**Hand-over after visit: internal dial caliper gauge**

The customer's inspectors check turned housings at the machine, a few of each size at a time. They want one internal dial caliper gauge, a hand-held comparator with two arms and a dial, in place of a drawer of fixed gauges.

**Work it must do**
- Bores from 10 to 120 mm, with no change parts. It must reach at least 10 mm into a 10 mm bore.
- Grooves 3 mm wide and 2 mm deep, in bores from 20 mm up.
- Dial divisions of 0.01 mm at the tips. A deviation should read true to 1% anywhere in the range.
- They set it in their own ring gauges, so the dial must zero at any position and lock there. Both limits must show on its face.

**Handling**
- Tip force between 1 and 4 N, the same for every inspector.
- A careless squeeze of 50 N, half way along the arms, must not shift the setting.
- Under 400 g. Closed, it goes in a tray of 240 × 100 × 45 mm.
- Oily hands, dust, and now and then a drip of coolant on the dial's face. It must not rust.
- The dial's contact point wears. They stock 3 mm long points with the standard M2.5 × 0.45 thread, and these must fit.

**Business**
We expect 2,000 a year. It is a premium tool: buyers pay for feel and repeatability, but that volume has to carry any tooling.

Our own shop and its regular suppliers cover casting, moulding, pressing, sheet cutting and bending, turning, milling, grinding, gear cutting down to module 0.3, heat treatment, plating, painting and engraving. Standard hardware, springs, seals and instrument bearings can be bought.

# The design

## A long range and a fine division

The tips must cover 110 mm, yet the dial must show 0.01 mm. If one moving arm does both, with the dial half way along it, the plunger needs a 55 mm stroke. That is longer than a hand-sized dial case is wide.

So I split the work. A preset arm is clamped near the nominal size, and a sensing arm moves only far enough to enter the work and read it. A 2 mm deep groove asks for 4 mm of closing. I allow a swing of 3.5°, which is 12.2 mm at the tips and leaves room for a hurried entry.

Other loads are small: up to 4 N at a tip, and the 50 N squeeze at mid arm.

## Arm length and the chord error

Both arms turn on one pivot, 200 mm from the contact pins. The tips span a chord, so the same swing changes the span less when the arms stand wide. At 120 mm the half angle is about 17.4°, and cos 17.4° is 0.954. The gain therefore drifts by some 4.5% over the range.

Longer arms would help, but the tray stops them at about 227 mm, where the drift is still 3.5%. I keep 200 mm, which makes a gauge 213 mm long, and centre the error instead.

The anvil that lifts the plunger sits 100.5 mm from the pivot, so the plunger moves half as far as the tip. A dial nearer the tips would get in the way of the work. One nearer the pivot would magnify the play of plunger and gears more.

## Tips that enter a 10 mm bore

The arms lie in separate layers, 1.3 mm apart. Each neck is cranked 2.15 mm at the pin, so both pins work in one plane and measure a true diameter. The necks are 1.8 mm wide. At the lowest setting the span is 9.9 mm, and 10 mm behind the pins the arms still clear the wall of a 10 mm bore by about 0.6 mm.

Grooves set the arms' outer edges. At full width up to the necks, the preset arm would touch the wall in bores under about 27 mm, if the groove lay more than about 7 mm inside the mouth. In a 20 mm bore the sensing arm's corner would also run at a radius of √(9.27² + 3.65²) = 9.96 mm, as good as touching. Both edges therefore run straight in to their necks. The sensing arm's corner then runs at √(8.87² + 3.65²) = 9.59 mm and the preset arm's at 9.54 mm, which leaves about 0.4 mm. It costs a little stiffness.

The pins are 2 mm across and project 3 mm, with domed ends. At 120 mm the preset pin leans about 17° in the groove, and about 2.4 mm of depth remains before the neck touches.

The pins are hardened 420 stainless. Solder holds them, because only 0.85 mm of neck stands beside each 1.3 mm seat. A shoulder takes the measuring force. At 4 N the root of the sensing arm's neck, 1.8 mm wide and 3 mm thick, sees about 4 × 7.5 / 1.62 = 19 MPa.

## A pivot without shake

If the preset arm had 0.02 mm of play on a plain journal, its tip could move 0.02 × 132 / 68 = 0.039 mm about the clamp, almost four divisions. It therefore runs on a 15° cone, pressed home by a 25 N wave washer. The sensing arm can use a ground 10 mm journal with 0.02 mm of play, because its spring loads it one way throughout a measurement. The same washer holds that arm flat against the frame, between bronze thrust washers.

## Holding the setting

A stud on the preset arm runs in an arc slot of 68 mm radius, and a knob pinches the frame between a washer and the stud's collar. The slot gives 35° of sweep, or a span of up to 130 mm. A leadscrew would adjust more finely, but takes many turns to cross 110 mm, and the dial's zero already takes up the remainder.

The squeeze asks 50 × 100 / 68 = 74 N of the clamp. With 0.3 N m on the M4 thread the pull is about 0.3 / (0.2 × 0.004) = 375 N. Two faces at a friction of 0.13 then hold 98 N. The pivot takes the other 24 N, and the cone lifts only at 25 / tan 15° = 93 N.

## Tip force and stops

The arm spring pulls a finger of the sensing arm, 54 mm from the pivot. I estimate 4.7 to 7.2 N over the swing, and 0.7 to 1.4 N from the plunger's return spring. At the tip that gives 4.7 × 54 / 200 + 0.7 / 2 = 1.6 N, rising to 2.6 N, before friction. Two screws in the arm meet edges of the frame and end the swing, so the plunger never bottoms.

## The gear train

With module 0.3, a 12-tooth pinion and an 11:1 step-up, one pointer turn takes π × 0.3 × 12 / 11 = 1.028 mm of plunger, about 2 mm at the tips. The scale has 200 divisions. A single 132-tooth wheel would be about 40 mm across, as wide as the case's bore, and could not sit off centre. Two stages, 44:12 and 36:12, fit. Wheels of 36 and 40 teeth drive a counter hand once for ten pointer turns.

A hairspring keeps the meshes on one flank. The arbors run in ruby jewels. The movement plate turns in a recess of the case to set the rack's mesh.

## Dial, zero and limits

The bezel carries the scale ring round and snaps over a greased O-ring, squeezed 12%. A screw with an acetal pad locks it. Two sprung marker rings show the limits. The plunger is tapped M2.5, and the contact end has a 1 mm cross hole for a tightening pin.

## Making 2,000 a year

Dies and moulds hardly pay at this volume.
- **Frame and arms:** laser-cut from tempered 42CrMo4 plate, 2.5 and 3 mm thick; the arms' necks are bent, the fits reamed and the pieces satin chromed. Only about 10 mm of neck lies beyond the bend, so a brake die that supports it must be proved before release.
- **Case, bezel and cap:** turned from 6061 bar, with grooves to suit stock tools.
- **Shaft, stems and plunger:** turned, then ground where they fit or slide. The plunger is hardened.
- **Pinions and wheels:** turned and hobbed; arbor shoulders stay below the tooth roots so that the hob runs out.
- **Bridge, cock, back, dials and hands:** laser-cut from stock sheet.

All screws but the lock screw, the clamp washer, jewels, wave washer and O-ring are bought.

## Order of assembly

The train is built on its plate, under bridge and cock. Stems, plunger, contact end, top screw, cap and guide pin go into the case. The movement is lowered in with its hairspring wound, turned into mesh and screwed from behind. Guide, return spring, dial, scale ring, hands and bezel follow.

The indicator and its back are screwed to the frame. Washers, arms and shaft are stacked from behind and the nut is tightened. Knob and arm spring come last, then calibration.

## Check against the brief

- **Range 10 to 120 mm:** met, 9.9 to 130 mm.
- **10 mm reach in the smallest bore:** met, about 13 mm.
- **Grooves:** met in bores from 20 mm up. Leaning 17° in a 2 mm deep groove, a pin takes 1 + tan 17° + 1 / cos 17° = 2.35 mm of the 3 mm width. In a 20 mm bore the groove may lie up to about 50 mm inside the mouth; beyond that the preset arm is too wide.
- **Closing travel:** from settings of about 22 mm up the full travel is there. Below that the necks meet first, at a span of 9.6 mm, so at 10 mm only about 0.4 mm of closing is left.
- **0.01 mm divisions:** met, with about 2 mm at the tips over 200 divisions.
- **Reading true to 1%:** missed outside about 65 to 100 mm. It reads about 2% low at 10 mm and 2.4% high at 120 mm. Over a 0.2 mm deviation from the ring that is half a division. No gear train removes it. A table of factors by bore size, from 1.02 at 10 mm to 0.98 at 120 mm, is to be packed with the gauge, but isn't in the model yet. It corrects the reading, but not the dial itself. Question to the buyer: is that half division on the dial acceptable, with the table to correct it?
- **Zero, lock and limits:** zero and limits met, as the bezel turns full circle and carries two markers. How firmly the lock holds is to be tested.
- **Tip force:** to be tested; estimated inside 1 to 4 N.
- **50 N squeeze:** to be tested; 98 N calculated against 74 N. At the tips themselves about 33 N slips the setting. The knob's rim is plain, so full tightening needs a firm pinch, which oily fingers may not manage. The rim must be knurled.
- **Mass:** to be weighed; estimated 345 g.
- **Tray:** met, 213 × 85 × 38 mm.
- **Contact points:** met for 3 mm long points up to 8 mm across. With a lower stem that ends 29 mm from the dial's centre, any point wider than 3.9 mm would run 0.65 mm into it at the top of the stroke. The stem therefore ends at 28 mm, which leaves 0.35 mm and costs the plunger 1 mm of guidance.
- **Coolant and rust:** coolant to be tested; rust missed as yet. The O-ring and cemented crystal seal the face, but back, stems and cap only keep dust out, and the jewels run dry. The wave washer, return spring, stop screws and lock screw are of carbon steel and will rust, so they must change to stainless.
- **Feel and repeatability:** not shown yet; repeated readings in one ring, by several inspectors, have to settle it.

Release of the model that follows waits for the changes, the tests and the weighing still open above, and for the buyer's answer on the 1%.

design.py (build123d, millimetres) builds the pieces and their assembly, and ends with product, the parts list, where each made piece names the folder of its shop programs. Its other words: bodies: what moves as one, the first standing still; joins: how the copies of a body hold; joints: a tree, each at 0 in the pose drawn; flexible: thin and springy; stops: copies that meet at the end of a range; couples: gears, screws, belts and cables; followers: pushed along until they touch; springs: their two ends; order: each copy with the way it comes from, and how far; show: about six seconds of the product at work; stands: false if it is held, hung or bolted down; comes_out: pulls right out; in_place: wound, tied or threaded where it sits; yearly: how many are made in a year; spec: the ratings, loads, sizes and flows of such a product; turn: leaves its place by turning; tolerances: datums, sizes and fits that matter, by piece. Part 1 of 2:

FILE: design.py
"""Internal dial caliper gauge, 10 to 120 mm, 0.01 mm a division. It lies dial up, with its pivot on the z axis."""
from math import acos, atan2, cos, degrees, hypot, pi, radians, sin, tan

from build123d import *


# Fits and stock
PLAY, END_PLAY = 0.035, 0.05                            # off a turned shaft; along an arbor, set in assembly
FINE_PLAY, JEWEL_PLAY = 0.02, 0.015                     # off the ground journal and plunger; off an arbor's pivots
TIGHT, STEM_TIGHT = 0.02, 0.03                          # on ground press seats
TURNED_TIGHT, BUSH_TIGHT = 0.035, 0.045                 # on turned ones
FOIL, DIAL_T = 0.3, 0.5
RELIEF_W, FINE_RELIEF, RUN_OUT = 0.9, 0.8, 1.5          # ends of threads
M2, M2_CLEAR, M2_SINK, M2_HEAD = 2, 2.2, 4.5, 3.8
M16, M25, M16_RELIEF, M25_RELIEF = 1.6, 2.5, 1.1, 1.8
RIVET_D, RIVET_HOLE, RIVET_HEAD = 2, 2.1, 3.1           # feet of the spring posts and studs
BLIND_HOLE = 6.5                                        # depth of tapped holes

# Pivot: a wave washer between the arms holds the preset arm on a cone, and the sensing arm flat against the frame
HUB_R, HEAD_T = 11, 2.5
JOURNAL_D, PILOT_D, PILOT_L = 10, 6, 1.5
BUSH_D, BUSH_L, BUSH_PROUD = 12, 4.3, 0.3               # the bush stands proud at both ends and centres the washers
CLOSE_IN = 0.03                                         # its bore, drawn as fitted, is reamed so much over and closes as it is pressed in
CONE_D, CONE_ANGLE, CONE_BUSH_D, HEAD_GAP = 10.6, 15, 15, 0.3       # small end and half angle of the cone
WAVE_D, WAVE_BORE, WAVE_T, WAVE_H = 18, 12.2, 0.2, 0.8  # 1.38 high when free, 25 N as fitted
DRIVER_W, DRIVER_DEPTH = 2, 1.2
WASHER_D, WASHER_T = 20, 0.5
PIVOT_M, FINE = 5, 0.5                                  # M5 x 0.5
NUT_D, NUT_T, NUT_FLATS, NUT_ANGLE = 21, 3.5, 18, -12

# Arms: one outline, with the necks at opposite edges
ARM_T, ARM_L, ARM_END = 3, 200, 1.8                     # thickness, pivot to contact pin, metal beyond the pin
UPPER_EDGE = [(0, HUB_R), (120, 3), (154.5, -1.7)]
LOWER_EDGE = [(154.5, -8.5), (120, -HUB_R), (0, -HUB_R)]
TAPER_X, NECK_X, TIP_UPPER, TIP_LOWER = 184, 192.5, -2.5, -9.4
SENSING_NECK_Y, PRESET_NECK_Y, NECK_W = -8.1, -4.5, 1.8
PIN_D, PIN_OUT = 2, 3
PIN_SEAT, SOLDER_GAP = 1.3, 0.08                        # for the pin's shank; its shoulder bears on the neck
CRANK_X, CRANK_R, TIP_R = 192, 6, 0.5
LIGHTENING = [(28, -0.5, 11), (55, -2, 8.5), (82.5, -2.7, 5.5)]     # x, y, diameter
SPARE_HOLE, SPARE_D = (38, 1.2), 2
FINGER_W, FINGER_POST = 5.5, (52.8, 19.5)
NOTCH_W, NOTCH_Y, LUG_R = 9.5, 2.5, 6
PRESET_ANGLE, CLOSED_ANGLE, SWING = 15.8, -0.42, 3.5    # preset arm as it lies and at 10 mm; travel of the sensing arm

# Frame
FRAME_T, BAR_W, BOSS_R = 2.5, 4.8, 16
TOP_ANGLE, LOW_ANGLE, TIE_ANGLE = 25, 6, 9.5            # of its three bars
SLOT_R, SLOT_W, BAND_W, SLOT_TOP = 68, 4.5, 11, 38
# The plunger moves half as far as the tip. The tips span a chord: 1 mm reads 0.98 at 10, 1.00 at 85 and 1.02 at 120
DIAL_X, DIAL_Y = 100.5, 31.5
SEAT_OPENING = 34
OPEN_STOP_X, SHUT_STOP, FRAME_POST_X = 37.5, (90, -2.8), 54

# Clamp, posts and arm spring
STUD_ANGLE, STUD_M = 3.5, 4
STUD_SEAT, COLLAR_D = 5, 8
KNOB_D, KNOB_H = 18, 6
KNOB_BOSS, BOSS_H, CLAMP_WASHER_T = 10, 1, 0.8
POST_D, POST_HEAD, POST_NECK, GROOVE_W, SPRING_H = 5, 3, 2, 1.1, 3.5
ANVIL_Y, ANVIL_D, ANVIL_H, ANVIL_BASE = -8, 4, 11.5, 5
ANVIL_SEAT = 3
ARM_SPRING_D, ARM_WIRE = 3.5, 0.5

# Indicator: x and y from the dial's centre, heights from the case's rear face
CASE_D, STEM_D, STEM_END, PLUNGER_D, AXIS_Z = 52, 8, 28, 4, 5.5     # stem 8 h6 and M2.5 contact thread to ISO 463
CASE_H, CASE_BORE, BACK_T, SCREW_R = 14, 40, 1, 22
SPIGOT_D, SPIGOT_Z, SPIGOT_TOP = 51, 9.8, 15.85         # the bezel's bearing
SEAL_BORE, SEAL_CORD, SEAL_Z, TRACK_W = 49, 1.5, 12.3, 1.85         # the bezel snaps over a greased O-ring
SEAL_GROOVE_D, LEAD_IN = 51.65, 0.4                     # in the bezel, which squeezes the cord 12 %
STEM_SEAT, CAP_M, UPPER_STEM_END, PLUNGER_TOP, CONTACT_L = 7, 7, 30.5, 31.3, 3
CAP_THREAD, CAP_FLOOR, CONTACT_THREAD = 5, 1, 4
TOMMY_D = 1                                             # across the contact end, for the pin that tightens it
CAP_D, CAP_FROM, CAP_TO, CAP_PITCH, CAP_GROOVE = 9, 27.2, 41, 3.2, 0.5
BEZEL_D, SKIRT_D, RIM_D, SIGHT_D = 55, 54, 53.4, 47
BAND_FROM, BAND_TO, BEZEL_TOP = 15, 20, 23.5
FLUTES, FLUTE_D, FLUTE_DEPTH, BEZEL_ANGLE = 45, 6, 0.4, 2.5
SCALE_Z, SCALE_SEAT, KEY_R, KEY_D = 17.6, 49, 23.9, 3
CRYSTAL_Z, CRYSTAL_T, CRYSTAL_SEAT, CUT_PLAY = 19.8, 1.5, 50, 0.2
RING_GROOVE_D, RING_GROOVE_W, RING_GROOVES = 51, 0.5, (21.5, 22.4)  # one for each marker
SCALE_BORE, DIVISIONS, TICK_R, TICK_W, TICK_DEPTH = 33.8, 200, 23, 0.25, 0.3
TICK_L, TICK_STEP = 1.8, 0.5                            # every fifth and tenth tick is longer
DIAL_D, DIAL_SCREW_R, BOW_D, BOW_BORE = 40.6, 18.6, 48.6, 41        # under the scale ring
ARBORS_R, COUNTER_ANGLE, COUNTER_R, COUNTER_TICK, TURNS = 9.9, 117, 6.1, 2, 10
RING_BORE, SPLIT_W, TAB_W, TAB_R, MARKER_ANGLES = 46.6, 1, 2.6, 19, (140, 31)
POINTER_L, POINTER_HUB, POINTER_ANGLE = 22.6, 4.3, -42
HAND_L, HAND_HUB, HAND_ANGLE = 5.4, 2.8, 139
HUB_BORE, HUB_NECK, HUB_LIP, HUB_H, HAND_Z, POINTER_Z = 0.9, 1.7, 2.3, 1.1, 16.7, 18.1
HUB_DRILL = 0.85                                        # the hubs' bores are drilled small and broached to H7
HAND_SEAT, HAND_TAPER = 0.915, 1 / 50                   # the hands are pushed on tapers, and pull off again
LOCK_ANGLE, LOCK_D, LOCK_HEAD, LOCK_NECK_D, LOCK_NECK = 135, 8.6, 3, 5.5, 2
LOCK_RIBS, RIB_D, RIB_DEPTH = 20, 1.5, 0.2
LOCK_Z, LOCK_M, LOCK_L = 7.8, 3, 8
PAD_D, PAD_T, PAD_BORE, PAD_RELIEF = 6.5, 2.6, 3.2, 0.3

# Movement: 1.028 mm of plunger turn the pointer once, and ten turns of the pointer the counter
MODULE = 0.3
PINION, FIRST_WHEEL, MIDDLE_WHEEL, COUNTER_WHEEL = 12, 44, 36, 40   # teeth
SHIFT, BACKLASH, RACK_LINE, RACK_GAPS = 0.35, 0.03, 1.7, range(-9, 3)
PLATE_T, BRIDGE_T, BRIDGE_Z, COCK_Z = 2, 1, 8.5, 2
PLATE_D, MESH_TURN = 48, 10                             # the plate turns in the case's recess to bring the pinion into the rack
PLATE_HOLE, POCKET_W, POCKET_DEPTH = 2.4, 6, 3.8        # for its screws, which leave room to set the mesh from behind
WHEEL_T, LOW_WHEEL_Z, HIGH_WHEEL_Z, PINION_W = 1, 11, 12.5, 2
JEWEL_D, JEWEL_T, JEWEL_BORE, ARBOR_D, WHEEL_BORE, STAFF_D = 2.5, 1, 1, 2.6, 2, 1.6
PILLAR_D, PILLAR_SEAT, PILLAR_HOLE = 4.5, 3.2, 6
BRIDGE_PILLARS, COCK_PILLARS = [(10, 1.5), (-13.5, 7)], [(-11, -2), (-13, -7)]
GUIDE_X, GUIDE_W, GUIDE_L, GUIDE_H, GUIDE_PITCH = 15.5, 4, 10, 12, 6
GUIDE_PIN_Y, GUIDE_PIN_D, GUIDE_PIN_L, GUIDE_PIN_THREAD = -3, 2, 13, 3.5
GUIDE_COLLAR_D, GUIDE_COLLAR_L, GUIDE_FLATS = 4, 2.5, 3.2
ANCHOR, RETURN_SPRING_D, RETURN_WIRE = (7, -16.6), 2.8, 0.25
HAIR_T, HAIR_W, HAIR_Z, HAIR_STEP, HAIR_HALVES = 0.1, 0.5, 10.3, 0.25, 11
COLLET_D, COLLET_H, LOOP_ANGLE = 3.8, 1, 270


def turned(point, angle):
    a = radians(angle)
    return point[0] * cos(a) - point[1] * sin(a), point[0] * sin(a) + point[1] * cos(a)


def polar(radius, angle):
    return turned((radius, 0), angle)


def middle_arbor(angle, teeth, side):
    """Where a middle arbor meshes with the centre pinion and with the wheel of an outer arbor."""
    inner, outer = (MODULE * (PINION + z) / 2 for z in (MIDDLE_WHEEL, teeth))
    return polar(inner, angle + side * degrees(acos((inner ** 2 + ARBORS_R ** 2 - outer ** 2) / (2 * inner * ARBORS_R))))


# Worked out
PRESET_Z = HEAD_T + HEAD_GAP
PRESET_TOP = PRESET_Z + ARM_T
SENSING_Z = PRESET_TOP + WAVE_H + WASHER_T
ARM_TOP = SENSING_Z + ARM_T
FRAME_Z = ARM_TOP + WASHER_T
FRAME_TOP = FRAME_Z + FRAME_T
PILOT_END = FRAME_Z + PILOT_L
CONE_SLOPE = tan(radians(CONE_ANGLE))
SPRING_Z = FRAME_TOP + SPRING_H
CASE_Z = FRAME_TOP + BACK_T
COLLAR_H = FRAME_Z - PRESET_TOP
CRANK = (SENSING_Z - PRESET_Z) / 2                      # brings both contact pins into one plane
CRANK_ANGLE = degrees(atan2(CRANK, ARM_L - CRANK_X))
CRANK_L = hypot(CRANK, ARM_L - CRANK_X) + ARM_END
STUD = polar(SLOT_R, STUD_ANGLE)
CLAMP = turned(STUD, PRESET_ANGLE)
SLOT_PLAY = degrees((SLOT_W - STUD_M) / 2 / SLOT_R)
SLOT_LOW = CLOSED_ANGLE + STUD_ANGLE + SLOT_PLAY
PRESET_RANGE = [CLOSED_ANGLE - PRESET_ANGLE, SLOT_TOP + SLOT_PLAY - STUD_ANGLE - PRESET_ANGLE]
OPEN_STOP = turned((OPEN_STOP_X, BAR_W - HUB_R + M2_HEAD / 2), LOW_ANGLE)       # rests on the lower bar
TIE_EDGE = turned(SHUT_STOP, SWING - TIE_ANGLE)[1] + M2_HEAD / 2                # ends the swing
FRAME_POST = turned((FRAME_POST_X, BAR_W / 2 - HUB_R), LOW_ANGLE)
ANVIL = (DIAL_X, ANVIL_Y)
STROKE = turned(ANVIL, SWING)[1] - ANVIL_Y
PLUNGER_Y = ANVIL_Y + ANVIL_D / 2 + CONTACT_L - DIAL_Y
PLUNGER_L = PLUNGER_TOP - PLUNGER_Y
RACK_ANGLE = -degrees(acos(-(RACK_LINE + MODULE * (PINION / 2 + SHIFT)) / ARBORS_R))
CENTRE, RACK_ARBOR, COUNTER = (0, 0), polar(ARBORS_R, RACK_ANGLE), polar(ARBORS_R, COUNTER_ANGLE)
STEP_UP, TAKE_UP = middle_arbor(RACK_ANGLE, FIRST_WHEEL, 1), middle_arbor(COUNTER_ANGLE, COUNTER_WHEEL, -1)
BRIDGE_ARBORS = [CENTRE, STEP_UP, TAKE_UP, COUNTER]
RACK = [RACK_ARBOR[1] - PLUNGER_Y + i * pi * MODULE for i in RACK_GAPS]
RACK_TEETH_Z, MIDDLE_TEETH_Z, CENTRE_TEETH_Z = AXIS_Z - PINION_W / 2, HIGH_WHEEL_Z - PINION_W, CASE_H - 0.3 - PINION_W
PLATE_TOP = CASE_H + PLATE_T
FRONT_JEWEL_Z = PLATE_TOP - JEWEL_T
PIVOT_D, ROD_D = JEWEL_BORE - JEWEL_PLAY, PLUNGER_D - FINE_PLAY
JEWEL_SEAT, COLLET_BORE = JEWEL_D - TIGHT, ARBOR_D - TIGHT                      # undersize reamers
CASE_SCREWS = [polar(SCREW_R, a) for a in (30, 150, 210, 330)]
PLATE_SCREWS = [polar(SCREW_R, a) for a in (0, 180)]
GUIDE_SCREWS = [(GUIDE_X, -GUIDE_PITCH / 2), (GUIDE_X, GUIDE_PITCH / 2)]
DIAL_SCREWS = [polar(DIAL_SCREW_R, a) for a in (90, 270)]
BEZEL_Z = SPIGOT_Z + 0.25
TRACK_TOP = SEAL_Z + SEAL_CORD / 2
SEAL_GROOVE_Z = TRACK_TOP - SEAL_CORD + END_PLAY
DISC_D = SCALE_SEAT - CUT_PLAY
FLUTE_R = (BEZEL_D + FLUTE_D) / 2 - FLUTE_DEPTH
RIB_R = (LOCK_D + RIB_D) / 2 - RIB_DEPTH
PAD_HEEL = SPIGOT_Z - LOCK_Z - 0.1
CAP_L = CAP_TO - CAP_FROM
CAP_GROOVES = [CAP_L - i * CAP_PITCH for i in (1, 2, 3)]
TICKS = [(i * 360 / DIVISIONS, TICK_L + TICK_STEP * ((i % 5 == 0) + (i % 10 == 0))) for i in range(DIVISIONS)]
COUNTER_TICKS = [(90 + i * 360 / TURNS, COUNTER_TICK) for i in range(TURNS)]
HAIR_EYE, HAIR_LOOP = (COLLET_D + HAIR_T) / 2, (ARBOR_D + HAIR_T) / 2
HAIR_RADII = [HAIR_EYE + i * HAIR_STEP for i in range(HAIR_HALVES)]
HAIR_STUD = (COUNTER[0], COUNTER[1] - HAIR_RADII[-1] - HAIR_LOOP)
ARM_SPRING_WAY = (Vector(FINGER_POST) - Vector(FRAME_POST)).normalized()
ARM_SPRING_FROM = Vector(*FRAME_POST, SPRING_Z) - ARM_SPRING_WAY * (POST_NECK + ARM_WIRE) / 2
ARM_SPRING_TO = Vector(*FINGER_POST, SPRING_Z) + ARM_SPRING_WAY * (POST_NECK + ARM_WIRE) / 2
ARM_SPRING_L = (ARM_SPRING_TO - ARM_SPRING_FROM).length
RETURN_FROM, RETURN_TO = ANCHOR[1] - (POST_NECK + RETURN_WIRE) / 2, GUIDE_PIN_Y + (GUIDE_PIN_D + RETURN_WIRE) / 2
BOW = SCALE_Z - PLATE_TOP - FOIL
UP = (Align.CENTER, Align.CENTER, Align.MIN)
DOWN = (Align.CENTER, Align.CENTER, Align.MAX)
FLIP = Rot(180, 0, 0)


# Sketches and selections that several pieces use

def stepped(z, *steps):
    """Half section of a turned piece: from z upward, each step is (diameter, height at which it ends)."""
    points = [(0, z)]
    for d, end in steps:
        points += [(d / 2, points[-1][1]), (d / 2, end)]
    with BuildSketch(Plane.XZ) as section:
        Polygon(*points, (0, end), align=None)
    return section.sketch


def riveted(plate_t, *steps):
    """A stepped stud that stands on a plate, with its foot riveted into a countersink beneath."""
    with BuildPart() as stud:
        revolve(stepped(-plate_t, (RIVET_D, 0), *steps))
        with Locations((0, 0, -plate_t)):
            Cone(RIVET_HEAD / 2, RIVET_D / 2, (RIVET_HEAD - RIVET_D) / 2, align=UP)
    return stud.part


def rims(piece, *circles):
    """The round edges of a piece at these (diameter, z)."""
    return [e for e in piece.edges().filter_by(GeomType.CIRCLE)
            if any(abs(2 * e.radius - d) + abs(e.arc_center.Z - z) < 0.001 for d, z in circles)]


def corners(sketch, *places):
    """The corners of a sketch that lie nearest to these places."""
    return [sketch.vertices().sort_by_distance((*place, 0))[0] for place in places]


def gear(teeth, shift):
    """Involute teeth of 20 degrees, the first on +x; each flank is an arc through three of its points."""
    pitch, pressure = MODULE * teeth / 2, radians(20)
    base, root, tip = pitch * cos(pressure), pitch + MODULE * (shift - 1.25), pitch + MODULE * (shift + 1)
    start = max(base, root)

    def flank(r, side):
        roll = acos(base / max(r, base))
        half = (pi / 2 + 2 * shift * tan(pressure) - BACKLASH / MODULE) / teeth
        return polar(r, side * degrees(half + tan(pressure) - pressure - tan(roll) + roll))

    with BuildSketch() as outline:
        with BuildLine():
            for a in (i * 360 / teeth for i in range(teeth)):
                for side in (-1, 1):
                    ThreePointArc([turned(flank(r, side), a) for r in (start, (start + tip) / 2, tip)])
                    if root < base:
                        Line(turned(flank(root, side), a), turned(flank(base, side), a))
                RadiusArc(turned(flank(tip, -1), a), turned(flank(tip, 1), a), -tip)
                RadiusArc(turned(flank(root, 1), a), turned(flank(root, -1), a + 360 / teeth), -root)
        make_face()
    return outline.sketch


def fan(low_angle, low_edge, top_edge, reach):
    """The area between an edge of the frame's top bar and an edge of one of its lower bars."""
    with BuildSketch() as area:
        Polygon(turned((0, low_edge), low_angle), turned((reach, low_edge), low_angle),
                turned((reach, top_edge), TOP_ANGLE), turned((0, top_edge), TOP_ANGLE), align=None)
    return area.sketch


def ticks(radius, marks):
    """Strokes that run inward from a circle; a mark is (angle, length)."""
    with BuildSketch() as strokes:
        for length in {length for _, length in marks}:
            with Locations([Rot(0, 0, a) * Pos(radius - n / 2, 0) for a, n in marks if n == length]):
                Rectangle(length, TICK_W)
    return strokes.sketch


# Caliper

def make_frame():
    inner, outer, reach = SLOT_R - BAND_W / 2, SLOT_R + BAND_W / 2, hypot(DIAL_X, DIAL_Y)
    with BuildSketch() as pivot_window:
        add(fan(LOW_ANGLE, BAR_W - HUB_R, HUB_R - BAR_W, reach))
        Circle(inner, mode=Mode.INTERSECT)
        Circle(BOSS_R, mode=Mode.SUBTRACT)
        fillet(pivot_window.vertices(), 1.5)
    with BuildSketch() as dial_window:
        add(fan(TIE_ANGLE, TIE_EDGE + BAR_W, HUB_R - BAR_W, reach))
        Circle(outer, mode=Mode.SUBTRACT)
        with Locations((DIAL_X, DIAL_Y)):
            Circle(SKIRT_D / 2, mode=Mode.SUBTRACT)
        fillet(dial_window.vertices(), 1.2)
    with BuildPart() as frame:
        with BuildSketch() as plan:
            add(fan(LOW_ANGLE, -HUB_R, HUB_R, reach))
            Circle(outer, mode=Mode.INTERSECT)
            Circle(HUB_R)
            add(fan(TIE_ANGLE, TIE_EDGE, HUB_R, reach))
            with BuildLine(mode=Mode.PRIVATE):
                track = CenterArc(CENTRE, SLOT_R, SLOT_LOW, SLOT_TOP - SLOT_LOW)
            SlotArc(track, BAND_W)
            with Locations((DIAL_X, DIAL_Y)):
                Circle(CASE_D / 2)
            fillet(corners(plan, turned((outer, -HUB_R), LOW_ANGLE)), 4.5)
            fillet(corners(plan, turned((outer, TIE_EDGE), TIE_ANGLE)), 0.5)
            fillet(corners(plan, turned((inner, HUB_R), TOP_ANGLE), turned((outer, HUB_R), TOP_ANGLE)), 1.5)
            SlotArc(track, SLOT_W, mode=Mode.SUBTRACT)
            add([pivot_window.sketch, dial_window.sketch], mode=Mode.SUBTRACT)
            with Locations((DIAL_X, DIAL_Y)):
                Circle(SEAT_OPENING / 2, mode=Mode.SUBTRACT)
        extrude(amount=FRAME_T)
        Hole(PILOT_D / 2)
        with Locations(Pos(*FRAME_POST) * FLIP):
            CounterSinkHole(RIVET_HOLE / 2, RIVET_HEAD / 2, counter_sink_angle=90)
        with Locations([Pos(DIAL_X + x, DIAL_Y + y) * FLIP for x, y in CASE_SCREWS]):
            CounterSinkHole(M2_CLEAR / 2, M2_SINK / 2, counter_sink_angle=90)
    return frame.part


def sensing_plan(end):
    upper, lower = SENSING_NECK_Y + NECK_W / 2, SENSING_NECK_Y - NECK_W / 2
    x, y = FINGER_POST
    with BuildSketch() as plan:
        with BuildLine():
            Polyline(*UPPER_EDGE, (TAPER_X, TIP_UPPER), (NECK_X, upper), (end, upper),
                     (end, lower), (NECK_X - 2, lower), *LOWER_EDGE)
            CenterArc(CENTRE, HUB_R, 90, 180)
        make_face()
        fillet(corners(plan, *UPPER_EDGE[1:], *LOWER_EDGE[:2]), 100)
        with Locations((x, y / 2)):
            SlotCenterToCenter(y, FINGER_W, rotation=90)
        fillet(corners(plan, (x - FINGER_W, y / 2), (x + FINGER_W, y / 2)), 1.5)
        with Locations((SLOT_R, NOTCH_Y + NOTCH_W / 2)):
            SlotCenterToCenter(NOTCH_W, NOTCH_W, rotation=90, mode=Mode.SUBTRACT)       # clears the clamp stud
        for x, y, d in LIGHTENING:
            with Locations((x, y)):
                Circle(d / 2, mode=Mode.SUBTRACT)
    return plan.sketch

def preset_plan(end):
    upper, lower = PRESET_NECK_Y + NECK_W / 2, PRESET_NECK_Y - NECK_W / 2
    with BuildSketch() as plan:
        with BuildLine():
            Polyline(*UPPER_EDGE, (NECK_X + 4, upper), (end, upper),
                     (end, lower), (NECK_X, lower), (TAPER_X, TIP_LOWER), *LOWER_EDGE)
            CenterArc(CENTRE, HUB_R, 90, 180)
        make_face()
        fillet(corners(plan, *UPPER_EDGE[1:], *LOWER_EDGE[:2]), 100)
        with Locations(STUD):
            Circle(LUG_R)
        fillet(corners(plan, (SLOT_R - LUG_R, HUB_R), (SLOT_R + LUG_R, HUB_R)), 1.5)
        for x, y, d in LIGHTENING:
            with Locations((x, y)):
                Circle(d / 2, mode=Mode.SUBTRACT)
    return plan.sketch

def cranked_arm(plan, side, bush_d):
    """An arm with its neck bent up (side 1) or down (-1), and the seats of bush and contact pin."""
    x, z = polar(CRANK_L, side * CRANK_ANGLE)
    with BuildPart() as arm:
        with BuildLine(Plane.XZ):
            FilletPolyline((-2 * HUB_R, ARM_T / 2), (CRANK_X, ARM_T / 2), (CRANK_X + x, ARM_T / 2 + z), radius=CRANK_R + ARM_T / 2)
        with BuildSketch(Plane.YZ.offset(-2 * HUB_R)):
            Rectangle(6 * HUB_R, ARM_T, align=(Align.CENTER, Align.MIN))
        sweep()
        extrude(plan(ARM_L + CRANK_L), amount=2 * ARM_T, both=True, mode=Mode.INTERSECT)
        fillet(arm.faces().sort_by(Axis.X)[-1].edges().sort_by(SortBy.LENGTH)[2:], TIP_R)
        Hole(bush_d / 2)
        with Locations(Plane((ARM_L, 0, ARM_T / 2 + side * CRANK), z_dir=(0, 1, 0))):
            Hole(PIN_SEAT / 2)
    return arm.part


def make_sensing_arm():
    with BuildPart() as arm:
        add(cranked_arm(sensing_plan, -1, BUSH_D))
        with Locations(OPEN_STOP, SHUT_STOP):
            Hole(M2 / 2)
        with Locations(Pos(*FINGER_POST) * FLIP):
            CounterSinkHole(RIVET_HOLE / 2, RIVET_HEAD / 2, counter_sink_angle=90)
        with Locations(ANVIL):
            Hole(ANVIL_SEAT / 2)
    return arm.part


def make_preset_arm():
    with BuildPart() as arm:
        add(cranked_arm(preset_plan, 1, CONE_BUSH_D))
        with Locations(STUD):
            Hole(STUD_SEAT / 2)
        with Locations(SPARE_HOLE):
            Hole(SPARE_D / 2)
    return arm.part


def make_contact_pin(d=PIN_D):
    with BuildPart() as pin:
        revolve(stepped(-NECK_W, (PIN_SEAT - SOLDER_GAP, 0), (d, PIN_OUT)))
        fillet(rims(pin, (d, PIN_OUT)), d / 2)
    return pin.part


def make_pivot_shaft():
    """The nut draws the journal's shoulder tight against the frame."""
    journal, end, cone = JOURNAL_D - FINE_PLAY, FRAME_TOP + NUT_T, PRESET_TOP - HEAD_T
    with BuildPart() as shaft:
        revolve(stepped(0, (2 * HUB_R, HEAD_T), (journal, FRAME_Z), (PILOT_D - PLAY, PILOT_END),
                        (PIVOT_M - FINE_RELIEF, PILOT_END + RELIEF_W), (PIVOT_M, end)))
        with Locations((0, 0, HEAD_T)):
            Cone(CONE_D / 2 + cone * CONE_SLOPE, CONE_D / 2, cone, align=UP)
        chamfer(rims(shaft, (2 * HUB_R, 0), (PIVOT_M, end)), 0.5)
        chamfer(rims(shaft, (journal, FRAME_Z), (PILOT_D - PLAY, PILOT_END)), 0.2)
        Box(3 * HUB_R, DRIVER_W, DRIVER_DEPTH, align=UP, mode=Mode.SUBTRACT)
    return shaft.part


def make_pivot_bush():
    with BuildPart() as bush:
        Cylinder((BUSH_D + TURNED_TIGHT) / 2, BUSH_L, align=UP)
        chamfer(rims(bush, (BUSH_D + TURNED_TIGHT, 0)), 0.2)
        Hole(JOURNAL_D / 2)
    return bush.part


def make_cone_bush():
    with BuildPart() as bush:
        Cylinder((CONE_BUSH_D + BUSH_TIGHT) / 2, ARM_T, align=UP)
        chamfer(rims(bush, (CONE_BUSH_D + BUSH_TIGHT, 0)), 0.2)
        Cone(CONE_D / 2 + ARM_T * CONE_SLOPE, CONE_D / 2, ARM_T, align=UP, mode=Mode.SUBTRACT)
    return bush.part


def ring(outside, bore, height):
    with BuildPart() as piece:
        Cylinder(outside / 2, height, align=UP)
        Hole(bore / 2)
    return piece.part


def make_thrust_washer():
    return ring(WASHER_D, BUSH_D + 0.4, WASHER_T)


def make_pivot_nut():
    with BuildPart() as nut:
        Cylinder(NUT_D / 2, NUT_T, align=UP)
        Hole(PIVOT_M / 2)
        chamfer(rims(nut, (NUT_D, NUT_T), (PIVOT_M, NUT_T)), 0.2)
        Box(NUT_FLATS, NUT_D + 1, NUT_T, align=UP, mode=Mode.INTERSECT)
    return nut.part


def make_clamp_stud():
    end = COLLAR_H + FRAME_T + KNOB_H
    with BuildPart() as stud:
        revolve(stepped(-ARM_T, (STUD_SEAT + TURNED_TIGHT, 0), (COLLAR_D, COLLAR_H), (STUD_M, end)))
        chamfer(rims(stud, (STUD_M, end)), 0.5)
        chamfer(rims(stud, (STUD_SEAT + TURNED_TIGHT, -ARM_T)), 0.2)
    return stud.part


def make_clamp_knob():
    with BuildPart() as knob:
        revolve(stepped(0, (KNOB_BOSS, BOSS_H), (KNOB_D, KNOB_H)))
        Hole(STUD_M / 2)
        chamfer(rims(knob, (KNOB_D, BOSS_H), (KNOB_D, KNOB_H)), 0.4)
        chamfer(rims(knob, (STUD_M, KNOB_H)), 0.2)
    return knob.part


def spring_post(foot_z, plate_t):
    """A post that stands at foot_z, with a groove for the arm spring's hook."""
    groove = SPRING_Z - foot_z - GROOVE_W / 2
    end = groove + GROOVE_W + 1
    with BuildPart() as post:
        add(riveted(plate_t, (POST_D, groove - 1.3), (POST_HEAD, groove), (POST_NECK, groove + GROOVE_W), (POST_HEAD, end)))
        chamfer(rims(post, (POST_D, groove - 1.3), (POST_HEAD, end)), 0.3)
    return post.part


def make_arm_post():
    return spring_post(ARM_TOP, ARM_T)


def make_frame_post():
    return spring_post(FRAME_TOP, FRAME_T)


def make_anvil_post():
    with BuildPart() as post:
        revolve(stepped(-ARM_T, (ANVIL_SEAT + TIGHT, 0), (POST_D, ANVIL_BASE), (ANVIL_D, ANVIL_H)))
        chamfer(rims(post, (ANVIL_SEAT + TIGHT, -ARM_T), (POST_D, ANVIL_BASE), (ANVIL_D, ANVIL_H)), 0.2)
    return post.part


def make_arm_spring():
    return ring(ARM_SPRING_D, ARM_SPRING_D - 2 * ARM_WIRE, ARM_SPRING_L)


# Indicator: case and plunger

def radial(angle, radius, z):
    """A place on a round wall, with its z axis pointing outward."""
    return Rot(0, 0, angle) * Pos(radius, 0, z) * Rot(0, 90, 0)


def make_case():
    spigot, wall = SPIGOT_D - 0.1, (CASE_D - CASE_BORE) / 2
    with BuildPart() as case:
        revolve(stepped(0, (CASE_D, SPIGOT_Z), (spigot, TRACK_TOP - TRACK_W), (SEAL_BORE, TRACK_TOP), (spigot, SPIGOT_TOP)))
        chamfer(rims(case, (spigot, SPIGOT_TOP)), 0.3)
        with Locations((0, 0, SPIGOT_TOP)):
            CounterBoreHole(CASE_BORE / 2, PLATE_D / 2, SPIGOT_TOP - CASE_H)
        with Locations([radial(a, CASE_D / 2, AXIS_Z) for a in (90, -90)]):
            Hole(STEM_SEAT / 2, wall + 1)
        with Locations(radial(LOCK_ANGLE, CASE_D / 2, LOCK_Z)):
            Hole(LOCK_M / 2, wall + 1)
        with Locations(CASE_SCREWS):
            Hole(M2 / 2, BLIND_HOLE)
        with Locations(PLATE_SCREWS):
            Hole(PLATE_HOLE / 2)
        with BuildSketch():
            SlotCenterToCenter(2 * SCREW_R, POCKET_W)
        extrude(amount=POCKET_DEPTH, mode=Mode.SUBTRACT)
    return case.part


def make_back():
    with BuildPart() as back:
        Cylinder(CASE_D / 2, BACK_T, align=UP)
        with Locations(CASE_SCREWS):
            Hole(M2_CLEAR / 2 + 0.1)
    return back.part


def make_lower_stem():
    start, end = (CASE_BORE - CASE_D) / 2, STEM_END - CASE_D / 2
    with BuildPart() as stem:
        revolve(stepped(start, (STEM_SEAT + STEM_TIGHT, 0), (STEM_D, end)))
        chamfer(rims(stem, (STEM_SEAT + STEM_TIGHT, start), (STEM_D, end)), 0.4)
        Hole(PLUNGER_D / 2)
    return stem.part


def make_upper_stem():
    """Its end stops the top screw, which rides above it in the cap."""
    start, collar, end = (r - CASE_D / 2 for r in (CASE_BORE / 2, CAP_FROM, UPPER_STEM_END))
    with BuildPart() as stem:
        revolve(stepped(start, (STEM_SEAT + STEM_TIGHT, 0), (STEM_D, collar), (CAP_M - FINE_RELIEF, collar + RELIEF_W), (CAP_M, end)))
        chamfer(rims(stem, (STEM_SEAT + STEM_TIGHT, start), (CAP_M, end)), 0.3)
        Hole(PLUNGER_D / 2)
    return stem.part


def make_plunger():
    root, top = RACK_LINE - 1.25 * MODULE, RACK_LINE + 1.25 * MODULE
    narrow, wide = ((pi * MODULE / 2 + BACKLASH) / 2 + (x - RACK_LINE) * tan(radians(20)) for x in (root, top))
    with BuildPart() as plunger:
        Cylinder(ROD_D / 2, PLUNGER_L, align=UP)
        with Locations((0, 0, 0), (0, 0, PLUNGER_L)):
            Hole(M25 / 2, BLIND_HOLE)
        with Locations(radial(0, 0, GUIDE_PIN_Y - PLUNGER_Y)):
            Hole(M16 / 2)
        with BuildSketch(Plane.XZ):
            with Locations([(0, z) for z in RACK]):
                Polygon((root, -narrow), (top, -wide), (top, wide), (root, narrow), align=None)
        extrude(amount=PLUNGER_D, both=True, mode=Mode.SUBTRACT)
    return plunger.part


def make_contact_end(length=CONTACT_L):
    with BuildPart() as contact:
        revolve(stepped(-length, (PLUNGER_D - 0.1, 0), (M25_RELIEF, RELIEF_W), (M25, CONTACT_THREAD)))
        chamfer(rims(contact, (PLUNGER_D - 0.1, -length), (M25, CONTACT_THREAD)), 0.3)
        with Locations(radial(0, 0, -CONTACT_L / 2)):
            Hole(TOMMY_D / 2)
    return contact.part


def make_cap():
    with BuildPart() as cap:
        Cylinder(CAP_D / 2, CAP_L, align=UP)
        fillet(rims(cap, (CAP_D, CAP_L)), 0.6)
        Hole(CAP_M / 2, CAP_THREAD)
        Hole((CAP_M - FINE) / 2, CAP_L - CAP_FLOOR)
        with BuildSketch(Plane.XZ):
            with Locations([(CAP_D / 2, z) for z in CAP_GROOVES]):
                Rectangle(CAP_GROOVE, CAP_GROOVE)
        revolve(mode=Mode.SUBTRACT)
    return cap.part


def make_guide_pin():
    """Screwed into the plunger by its flats, through the open back of the case."""
    with BuildPart() as pin:
        revolve(stepped(-GUIDE_PIN_THREAD, (M16, -RELIEF_W), (M16_RELIEF, 0), (GUIDE_COLLAR_D, GUIDE_COLLAR_L), (GUIDE_PIN_D, GUIDE_PIN_L)))
        chamfer(rims(pin, (M16, -GUIDE_PIN_THREAD), (GUIDE_PIN_D, GUIDE_PIN_L)), 0.25)
        Box(GUIDE_FLATS, 2 * GUIDE_COLLAR_D, 2 * GUIDE_PIN_L, mode=Mode.INTERSECT)
    return pin.part


def make_guide():
    with BuildPart() as guide:
        Box(GUIDE_W, GUIDE_L, GUIDE_H, align=DOWN)
        with Locations((-GUIDE_W / 2, 0, AXIS_Z - CASE_H)):
            Box(GUIDE_W, GUIDE_L, GUIDE_PIN_D + END_PLAY, mode=Mode.SUBTRACT)
        with GridLocations(0, GUIDE_PITCH, 1, 2):
            Hole(M2 / 2, BLIND_HOLE)
    return guide.part


def make_spring_anchor():
    groove = CASE_H - AXIS_Z - GROOVE_W / 2
    end = groove + GROOVE_W + 1
    with BuildPart() as anchor:
        add(riveted(PLATE_T, (POST_HEAD, groove), (POST_NECK, groove + GROOVE_W), (POST_HEAD, end)))
        chamfer(rims(anchor, (POST_HEAD, end)), 0.2)
    return anchor.part


def make_return_spring():
    return ring(RETURN_SPRING_D, RETURN_SPRING_D - 2 * RETURN_WIRE, RETURN_TO - RETURN_FROM)


# Indicator: movement

def make_movement_plate():
    with BuildPart() as plate:
        Cylinder((PLATE_D - PLAY) / 2, PLATE_T, align=UP)
        with Locations(RACK_ARBOR, *BRIDGE_ARBORS):
            Hole(JEWEL_SEAT / 2)
        with Locations(BRIDGE_PILLARS + COCK_PILLARS):
            Hole(PILLAR_SEAT / 2)
        with Locations((*ANCHOR, PLATE_T)):
            CounterSinkHole(RIVET_HOLE / 2, RIVET_HEAD / 2, counter_sink_angle=90)
        with Locations([(*p, PLATE_T) for p in GUIDE_SCREWS]):
            CounterSinkHole(M2_CLEAR / 2, M2_SINK / 2, counter_sink_angle=90)
        with Locations(PLATE_SCREWS):
            Hole(M2 / 2)
        with Locations(DIAL_SCREWS):
            Hole(M16 / 2)
    return plate.part


def bearing_plate(outline, jewels, pillars):
    with BuildPart() as plate:
        with BuildSketch():
            Polygon(*outline, align=None)
            offset(amount=3)
        extrude(amount=BRIDGE_T)
        with Locations(jewels):
            Hole(JEWEL_SEAT / 2)
        with Locations(pillars):
            Hole(PILLAR_SEAT / 2)
    return plate.part


def make_bridge():
    with BuildPart() as bridge:
        add(bearing_plate([STEP_UP, BRIDGE_PILLARS[0], TAKE_UP, COUNTER, BRIDGE_PILLARS[1]], BRIDGE_ARBORS, BRIDGE_PILLARS))
        with Locations(Pos(*HAIR_STUD) * FLIP):
            CounterSinkHole(RIVET_HOLE / 2, RIVET_HEAD / 2, counter_sink_angle=90)
    return bridge.part


def make_pinion_cock():
    return bearing_plate([RACK_ARBOR, *COCK_PILLARS], [RACK_ARBOR], COCK_PILLARS)


def pillar(bridge_z):
    """Pressed into the plate; its other spigot locates the bridge or cock, which a screw holds down."""
    shoulder = CASE_H - bridge_z - BRIDGE_T
    end = shoulder + BRIDGE_T - 0.2
    with BuildPart() as post:
        revolve(stepped(-PLATE_T, (PILLAR_SEAT + TURNED_TIGHT, 0), (PILLAR_D, shoulder), (PILLAR_SEAT - PLAY, end)))
        chamfer(rims(post, (PILLAR_SEAT + TURNED_TIGHT, -PLATE_T)), 0.2)
        with Locations((0, 0, end)):
            Hole(M2 / 2, PILLAR_HOLE)
    return post.part


def make_bridge_pillar():
    return pillar(BRIDGE_Z)


def make_cock_pillar():
    return pillar(COCK_Z)


def arbor(rear_z, wheel_z, end, teeth_z=None, hand=False):
    """Two pivots, a wheel's seat, from teeth_z a pinion, and past its end a hand's taper; at its heights in the case."""
    with BuildPart() as piece:
        revolve(stepped(rear_z, (PIVOT_D, rear_z + JEWEL_T + END_PLAY), (ARBOR_D, wheel_z), (WHEEL_BORE + TIGHT, wheel_z + WHEEL_T),
                        (STAFF_D, FRONT_JEWEL_Z - END_PLAY), (PIVOT_D, end)))
        if teeth_z:
            extrude(Plane.XY.offset(teeth_z) * gear(PINION, SHIFT), amount=PINION_W)
        if hand:
            with Locations((0, 0, end)):
                Cone(HAND_SEAT / 2, (HAND_SEAT - HUB_H * HAND_TAPER) / 2, HUB_H, align=UP)
    return piece.part


def make_rack_pinion():
    return arbor(COCK_Z, LOW_WHEEL_Z, PLATE_TOP - 0.2, RACK_TEETH_Z)


def make_middle_pinion():
    return arbor(BRIDGE_Z, HIGH_WHEEL_Z, PLATE_TOP - 0.2, MIDDLE_TEETH_Z)


def make_centre_pinion():
    return arbor(BRIDGE_Z, CENTRE_TEETH_Z, POINTER_Z, CENTRE_TEETH_Z, hand=True)


def make_counter_arbor():
    return arbor(BRIDGE_Z, LOW_WHEEL_Z, HAND_Z, hand=True)


def wheel(teeth):
    with BuildPart() as piece:
        extrude(gear(teeth, -SHIFT), amount=WHEEL_T)
        Hole(WHEEL_BORE / 2)
    return piece.part


def make_first_wheel():
    return wheel(FIRST_WHEEL)


def make_middle_wheel():
    return wheel(MIDDLE_WHEEL)


def make_counter_wheel():
    return wheel(COUNTER_WHEEL)


def make_hairspring():
    """The first half turn lies on the collet; half turns of growing radius follow, and the end is a loop for the stud."""
    with BuildPart() as spring:
        with BuildLine():
            for i, r in enumerate(HAIR_RADII):
                CenterArc((i % 2 * HAIR_STEP, 0), r, i % 2 * 180, 180)
            CenterArc((-r - HAIR_LOOP, 0), HAIR_LOOP, 0, -LOOP_ANGLE)
        with BuildSketch(Plane.XZ):
            with Locations((HAIR_EYE, 0)):
                Rectangle(HAIR_T, HAIR_W)
        sweep()
    return spring.part


def make_hairspring_collet():
    return ring(COLLET_D, COLLET_BORE, COLLET_H)


def make_hairspring_stud():
    return riveted(BRIDGE_T, (ARBOR_D, 1.2))

# Indicator: dial and bezel

def make_dial():
    with BuildPart() as dial:
        Cylinder(DIAL_D / 2, DIAL_T, align=UP)
        with Locations(CENTRE, COUNTER):
            Hole(0.8)
        with Locations(DIAL_SCREWS):
            Hole(M16 / 2 + 0.1)
        with BuildSketch(Plane((*COUNTER, DIAL_T))):
            Circle(COUNTER_R + TICK_W / 2)
            Circle(COUNTER_R - TICK_W / 2, mode=Mode.SUBTRACT)
            add(ticks(COUNTER_R, COUNTER_TICKS))
        extrude(amount=-TICK_DEPTH, mode=Mode.SUBTRACT)
    return dial.part

def make_scale_ring():
    with BuildPart() as scale_ring:
        with BuildSketch():
            Circle(DISC_D / 2)
            with Locations((0, KEY_R)):
                Circle(KEY_D / 2 - 0.1)                 # keys into the bezel
            Circle(SCALE_BORE / 2, mode=Mode.SUBTRACT)
        extrude(amount=DIAL_T)
        with BuildSketch(Plane.XY.offset(DIAL_T)):
            add(ticks(TICK_R, TICKS))
        extrude(amount=-TICK_DEPTH, mode=Mode.SUBTRACT)
    return scale_ring.part


def make_dial_spring():
    """A bowed washer, drawn as it sits: it presses the scale ring into the bezel."""
    r = DISC_D / 2
    with BuildPart() as washer:
        with BuildSketch(Plane.XZ):
            with BuildLine():
                for z in (0, FOIL):
                    ThreePointArc((-r, z + BOW), (0, z), (r, z + BOW))
                for x in (-r, r):
                    Line((x, BOW), (x, BOW + FOIL))
            make_face()
        extrude(amount=r, both=True)
        Cylinder(BOW_D / 2, 4 * (BOW + FOIL), mode=Mode.INTERSECT)
        Hole(BOW_BORE / 2)
    return washer.part


def hand(length, eye_d):
    with BuildPart() as blade:
        with BuildSketch():
            Polygon((0, -0.5), (length, -0.15), (length, 0.15), (0, 0.5), align=None)
            Circle(eye_d / 2)
        extrude(amount=FOIL)
        Hole(HUB_NECK / 2 + 0.1)
    return blade.part


def make_pointer():
    return hand(POINTER_L, POINTER_HUB)


def make_counter_hand():
    return hand(HAND_L, HAND_HUB)


def hub(flange_d):
    """A hand's hub, with its lip riveted over under the hand."""
    with BuildPart() as piece:
        revolve(stepped(0, (HUB_LIP, FOIL), (HUB_NECK, 2 * FOIL), (flange_d, HUB_H)))
        Hole(HUB_BORE / 2)
    return piece.part


def make_pointer_hub():
    return hub(POINTER_HUB)


def make_counter_hub():
    return hub(HAND_HUB)


def make_bezel():
    """At its heights on the case."""
    grooves = [step for z in RING_GROOVES for step in ((CRYSTAL_SEAT, z), (RING_GROOVE_D, z + RING_GROOVE_W))]
    with BuildPart() as bezel:
        revolve(stepped(BEZEL_Z, (SKIRT_D, BAND_FROM), (BEZEL_D, BAND_TO), (RIM_D, BEZEL_TOP)))
        revolve(stepped(BEZEL_Z, (SPIGOT_D, SEAL_GROOVE_Z), (SEAL_GROOVE_D, SEAL_GROOVE_Z + SEAL_CORD), (SPIGOT_D, PLATE_TOP),
                        (SCALE_SEAT, SCALE_Z + DIAL_T), (SIGHT_D, CRYSTAL_Z), *grooves, (CRYSTAL_SEAT, BEZEL_TOP)), mode=Mode.SUBTRACT)
        with Locations((0, 0, BEZEL_Z)):
            Cone(SPIGOT_D / 2 + LEAD_IN, SPIGOT_D / 2, 2 * LEAD_IN, align=UP, mode=Mode.SUBTRACT)
        fillet(rims(bezel, (RIM_D, BEZEL_TOP)), 0.8)
        chamfer(rims(bezel, (BEZEL_D, BAND_TO)), 0.5)
        with PolarLocations(FLUTE_R, FLUTES):
            Hole(FLUTE_D / 2, BEZEL_TOP)
        with Locations((0, KEY_R)):
            Hole(KEY_D / 2, SCALE_Z + DIAL_T)
    return bezel.part


def make_crystal():
    with BuildPart() as crystal:
        Cylinder((CRYSTAL_SEAT - CUT_PLAY) / 2, CRYSTAL_T, align=UP)
    return crystal.part


def make_marker_ring():
    """A split ring that is wound into its groove in the bezel and springs out (drawn 0.15 into it), with a tab that marks a limit."""
    with BuildPart() as marker:
        with BuildSketch():
            Circle(RING_GROOVE_D / 2 + 0.15)
            Circle(RING_BORE / 2, mode=Mode.SUBTRACT)
            with Locations(((TAB_R + CRYSTAL_SEAT / 2) / 2, 0)):
                SlotOverall(CRYSTAL_SEAT / 2 - TAB_R, TAB_W)
            with Locations((-CRYSTAL_SEAT / 2, 0)):
                Rectangle(10, SPLIT_W, rotation=-45, mode=Mode.SUBTRACT)
        extrude(amount=FOIL)
    return marker.part


def make_lock_pad():
    """A bridge: its heel stands on the case, its toe on the bezel's skirt, and the screw presses between them."""
    with BuildPart() as pad:
        add(ring(PAD_D, PAD_BORE, PAD_T))
        for x, depth in ((PAD_HEEL, PAD_RELIEF), (-PAD_HEEL, (SKIRT_D - CASE_D) / 2)):
            with Locations((x, 0)):
                Box(PAD_D, 2 * PAD_D, depth, align=(Align.MAX, Align.CENTER, Align.MIN), mode=Mode.SUBTRACT)
    return pad.part


def make_lock_screw():
    top = LOCK_NECK + LOCK_HEAD
    with BuildPart() as thumb:
        revolve(stepped(-LOCK_L, (LOCK_M, 0), (LOCK_NECK_D, LOCK_NECK), (LOCK_D, top)))
        chamfer(rims(thumb, (LOCK_M, -LOCK_L), (LOCK_D, LOCK_NECK), (LOCK_D, top)), 0.4)
        with PolarLocations(RIB_R, LOCK_RIBS):
            Hole(RIB_D / 2)
    return thumb.part


# Bought parts

def screw(d, length, head_d, head_h, key):
    """A cap or pan head screw, standing on the face under its head."""
    with BuildPart() as piece:
        revolve(stepped(-length, (d, 0), (head_d, head_h)))
        fillet(rims(piece, (head_d, head_h)), 0.3)
        with BuildSketch(Plane.XY.offset(head_h)):
            if key:
                RegularPolygon(key / 2, 6, major_radius=False)
            else:
                Rectangle(d, d / 4)
                Rectangle(d / 4, d)
        extrude(amount=-0.55 * head_h, mode=Mode.SUBTRACT)
    return piece.part


def flush_screw(length):
    """An M2 countersunk screw, hanging from its top face."""
    with BuildPart() as piece:
        Cylinder(M2 / 2, length, align=DOWN)
        Cone(M2 / 2, M2_SINK / 2, (M2_SINK - M2) / 2, align=DOWN)
        with BuildSketch():
            RegularPolygon(0.65, 6, major_radius=False)
        extrude(amount=-1, mode=Mode.SUBTRACT)
    return piece.part


def make_stop_screw():
    return screw(M2, 3, M2_HEAD, 2, 1.5)


def make_movement_screw():
    return screw(M2, 4, 4, 1.6, None)


def make_top_screw():
    return screw(M25, 4, 5, 2, None)


def make_case_screw():
    return flush_screw(8)


def make_guide_screw():
    return flush_screw(5)


def make_plate_screw():
    return screw(M2, 12, 4, 1.6, None)


def make_dial_screw():
    head_d, head_h = 2.5, 0.9
    with BuildPart() as piece:
        revolve(stepped(-3, (M16, 0), (head_d, head_h)))
        fillet(rims(piece, (head_d, head_h)), 0.3)
        with Locations((0, 0, head_h)):
            Box(2 * head_d, 0.4, head_h, mode=Mode.SUBTRACT)
    return piece.part


def make_clamp_washer():
    return ring(9, 4.3, CLAMP_WASHER_T)


def make_jewel():
    return ring(JEWEL_D, JEWEL_BORE, JEWEL_T)


def make_bezel_seal():
    with BuildPart() as seal:
        Torus((SEAL_BORE + SEAL_CORD) / 2, SEAL_CORD / 2)
    return seal.part


def make_wave_washer():
    wave = (WAVE_H - WAVE_T) / 2
    edges = [Edge.make_spline([(*polar(d / 2, a), wave + wave * cos(radians(3 * a))) for a in range(0, 360, 10)], periodic=True)
             for d in (WAVE_BORE, WAVE_D)]
    with BuildPart() as washer:
        extrude(Face.make_surface_from_curves(*edges), amount=WAVE_T, dir=(0, 0, 1))
    return washer.part


def inside(point, z):
    """A point of the indicator, in the product's frame."""
    return [DIAL_X + point[0], DIAL_Y + point[1], CASE_Z + z]


def meshed(at, z, teeth, pinion_at):
    """The place of a wheel, turned so that its teeth lie in the gaps of a pinion."""
    way = degrees(atan2(at[1] - pinion_at[1], at[0] - pinion_at[0]))
    return Pos(*at, z) * Rot(0, 0, way + 180 + (180 + way * PINION) / teeth)


if __name__ == "__main__":
    preset, case = Rot(0, 0, PRESET_ANGLE), Pos(*inside(CENTRE, 0))
    bezel = case * Rot(0, 0, BEZEL_ANGLE)
    north, south = Rot(-90, 0, 0), Rot(90, 0, 0)
    tip_z = PRESET_Z + ARM_T / 2 + CRANK
    pin, washer, jewel = make_contact_pin(), make_thrust_washer(), make_jewel()
    middle_pinion, middle_wheel = make_middle_pinion(), make_middle_wheel()
    marker, bridge_pillar, cock_pillar = make_marker_ring(), make_bridge_pillar(), make_cock_pillar()
    stop_screw, case_screw, guide_screw = make_stop_screw(), make_case_screw(), make_guide_screw()
    movement_screw, plate_screw, dial_screw = make_movement_screw(), make_plate_screw(), make_dial_screw()
    assembly = Compound(children=[
        Pos(0, 0, FRAME_Z) * make_frame(),  # Frame-1
        Pos(0, 0, 0) * make_pivot_shaft(),  # Pivot shaft-1
        Pos(0, 0, FRAME_TOP) * Rot(0, 0, NUT_ANGLE) * make_pivot_nut(),  # Pivot nut-1
        Pos(0, 0, PRESET_Z) * make_cone_bush(),  # Cone bush-1
        Pos(0, 0, PRESET_TOP) * make_wave_washer(),  # Wave washer-1
        Pos(0, 0, ARM_TOP + BUSH_PROUD - BUSH_L) * make_pivot_bush(),  # Pivot bush-1
        *[Pos(0, 0, z - WASHER_T) * washer for z in (SENSING_Z, FRAME_Z)],  # Thrust washer
        preset * Pos(0, 0, PRESET_Z) * make_preset_arm(),  # Preset arm-1
        preset * Pos(ARM_L, PRESET_NECK_Y + NECK_W / 2, tip_z) * north * pin,  # Contact pin-1
        Pos(*CLAMP, PRESET_TOP) * make_clamp_stud(),  # Clamp stud-1
        Pos(*CLAMP, FRAME_TOP) * make_clamp_washer(),  # Clamp washer-1
        Pos(*CLAMP, FRAME_TOP + CLAMP_WASHER_T) * make_clamp_knob(),  # Clamp knob-1
        Pos(0, 0, SENSING_Z) * make_sensing_arm(),  # Sensing arm-1
        Pos(ARM_L, SENSING_NECK_Y - NECK_W / 2, tip_z) * south * pin,  # Contact pin-2
        Pos(*ANVIL, ARM_TOP) * make_anvil_post(),  # Anvil post-1
        *[Pos(*p, ARM_TOP) * stop_screw for p in (OPEN_STOP, SHUT_STOP)],  # Stop screw
        Pos(*FINGER_POST, ARM_TOP) * make_arm_post(),  # Arm post-1
        Pos(*FRAME_POST, FRAME_TOP) * make_frame_post(),  # Frame post-1
        Plane(ARM_SPRING_FROM, ARM_SPRING_WAY.cross(Axis.Z.direction), ARM_SPRING_WAY).location * make_arm_spring(),  # Arm spring-1
        case * make_case(),  # Case-1
        case * Pos(0, 0, -BACK_T) * make_back(),  # Back-1
        *[case * Pos(*p, -BACK_T - FRAME_T) * FLIP * case_screw for p in CASE_SCREWS],  # Case screw
        case * radial(-90, CASE_D / 2, AXIS_Z) * make_lower_stem(),  # Lower stem-1
        case * radial(90, CASE_D / 2, AXIS_Z) * make_upper_stem(),  # Upper stem-1
        case * radial(90, CAP_FROM, AXIS_Z) * make_cap(),  # Cap-1
        case * Pos(0, PLUNGER_Y, AXIS_Z) * north * Rot(0, 0, 180) * make_plunger(),  # Plunger-1
        case * Pos(0, PLUNGER_Y, AXIS_Z) * north * make_contact_end(),  # Contact end-1
        case * Pos(0, PLUNGER_TOP, AXIS_Z) * north * make_top_screw(),  # Top screw-1
        case * Pos(ROD_D / 2, GUIDE_PIN_Y, AXIS_Z) * Rot(0, 90, 0) * make_guide_pin(),  # Guide pin-1
        case * Pos(GUIDE_X, 0, CASE_H) * make_guide(),  # Guide-1
        case * Pos(*ANCHOR, CASE_H) * FLIP * make_spring_anchor(),  # Spring anchor-1
        case * Pos(ANCHOR[0], RETURN_FROM, AXIS_Z) * north * make_return_spring(),  # Return spring-1
        case * Pos(0, 0, CASE_H) * make_movement_plate(),  # Movement plate-1
        *[case * Pos(*p, PLATE_TOP) * guide_screw for p in GUIDE_SCREWS],  # Guide screw
        *[case * Pos(*p, CASE_H) * FLIP * bridge_pillar for p in BRIDGE_PILLARS],  # Bridge pillar
        *[case * Pos(*p, CASE_H) * FLIP * cock_pillar for p in COCK_PILLARS],  # Cock pillar
        case * Pos(0, 0, BRIDGE_Z) * make_bridge(),  # Bridge-1
        case * Pos(0, 0, COCK_Z) * make_pinion_cock(),  # Pinion cock-1
        *[case * Pos(*p, BRIDGE_Z) * FLIP * movement_screw for p in BRIDGE_PILLARS],  # Movement screw
        *[case * Pos(*p, COCK_Z) * FLIP * movement_screw for p in COCK_PILLARS],  # Movement screw
        *[case * Pos(*p, POCKET_DEPTH) * FLIP * plate_screw for p in PLATE_SCREWS],  # Plate screw
        *[case * Pos(*p, FRONT_JEWEL_Z) * jewel for p in (RACK_ARBOR, *BRIDGE_ARBORS)],  # Jewel
        *[case * Pos(*p, BRIDGE_Z) * jewel for p in BRIDGE_ARBORS],  # Jewel
        case * Pos(*RACK_ARBOR, COCK_Z) * jewel,  # Jewel-10
        case * Pos(*RACK_ARBOR) * make_rack_pinion(),  # Rack pinion-1
        case * meshed(RACK_ARBOR, LOW_WHEEL_Z, FIRST_WHEEL, STEP_UP) * make_first_wheel(),  # First wheel-1
        *[case * Pos(*p) * middle_pinion for p in (STEP_UP, TAKE_UP)],  # Middle pinion
        *[case * meshed(p, HIGH_WHEEL_Z, MIDDLE_WHEEL, CENTRE) * middle_wheel for p in (STEP_UP, TAKE_UP)],  # Middle wheel
        case * make_centre_pinion(),  # Centre pinion-1
        case * Pos(*COUNTER) * make_counter_arbor(),  # Counter arbor-1
        case * meshed(COUNTER, LOW_WHEEL_Z, COUNTER_WHEEL, TAKE_UP) * make_counter_wheel(),  # Counter wheel-1
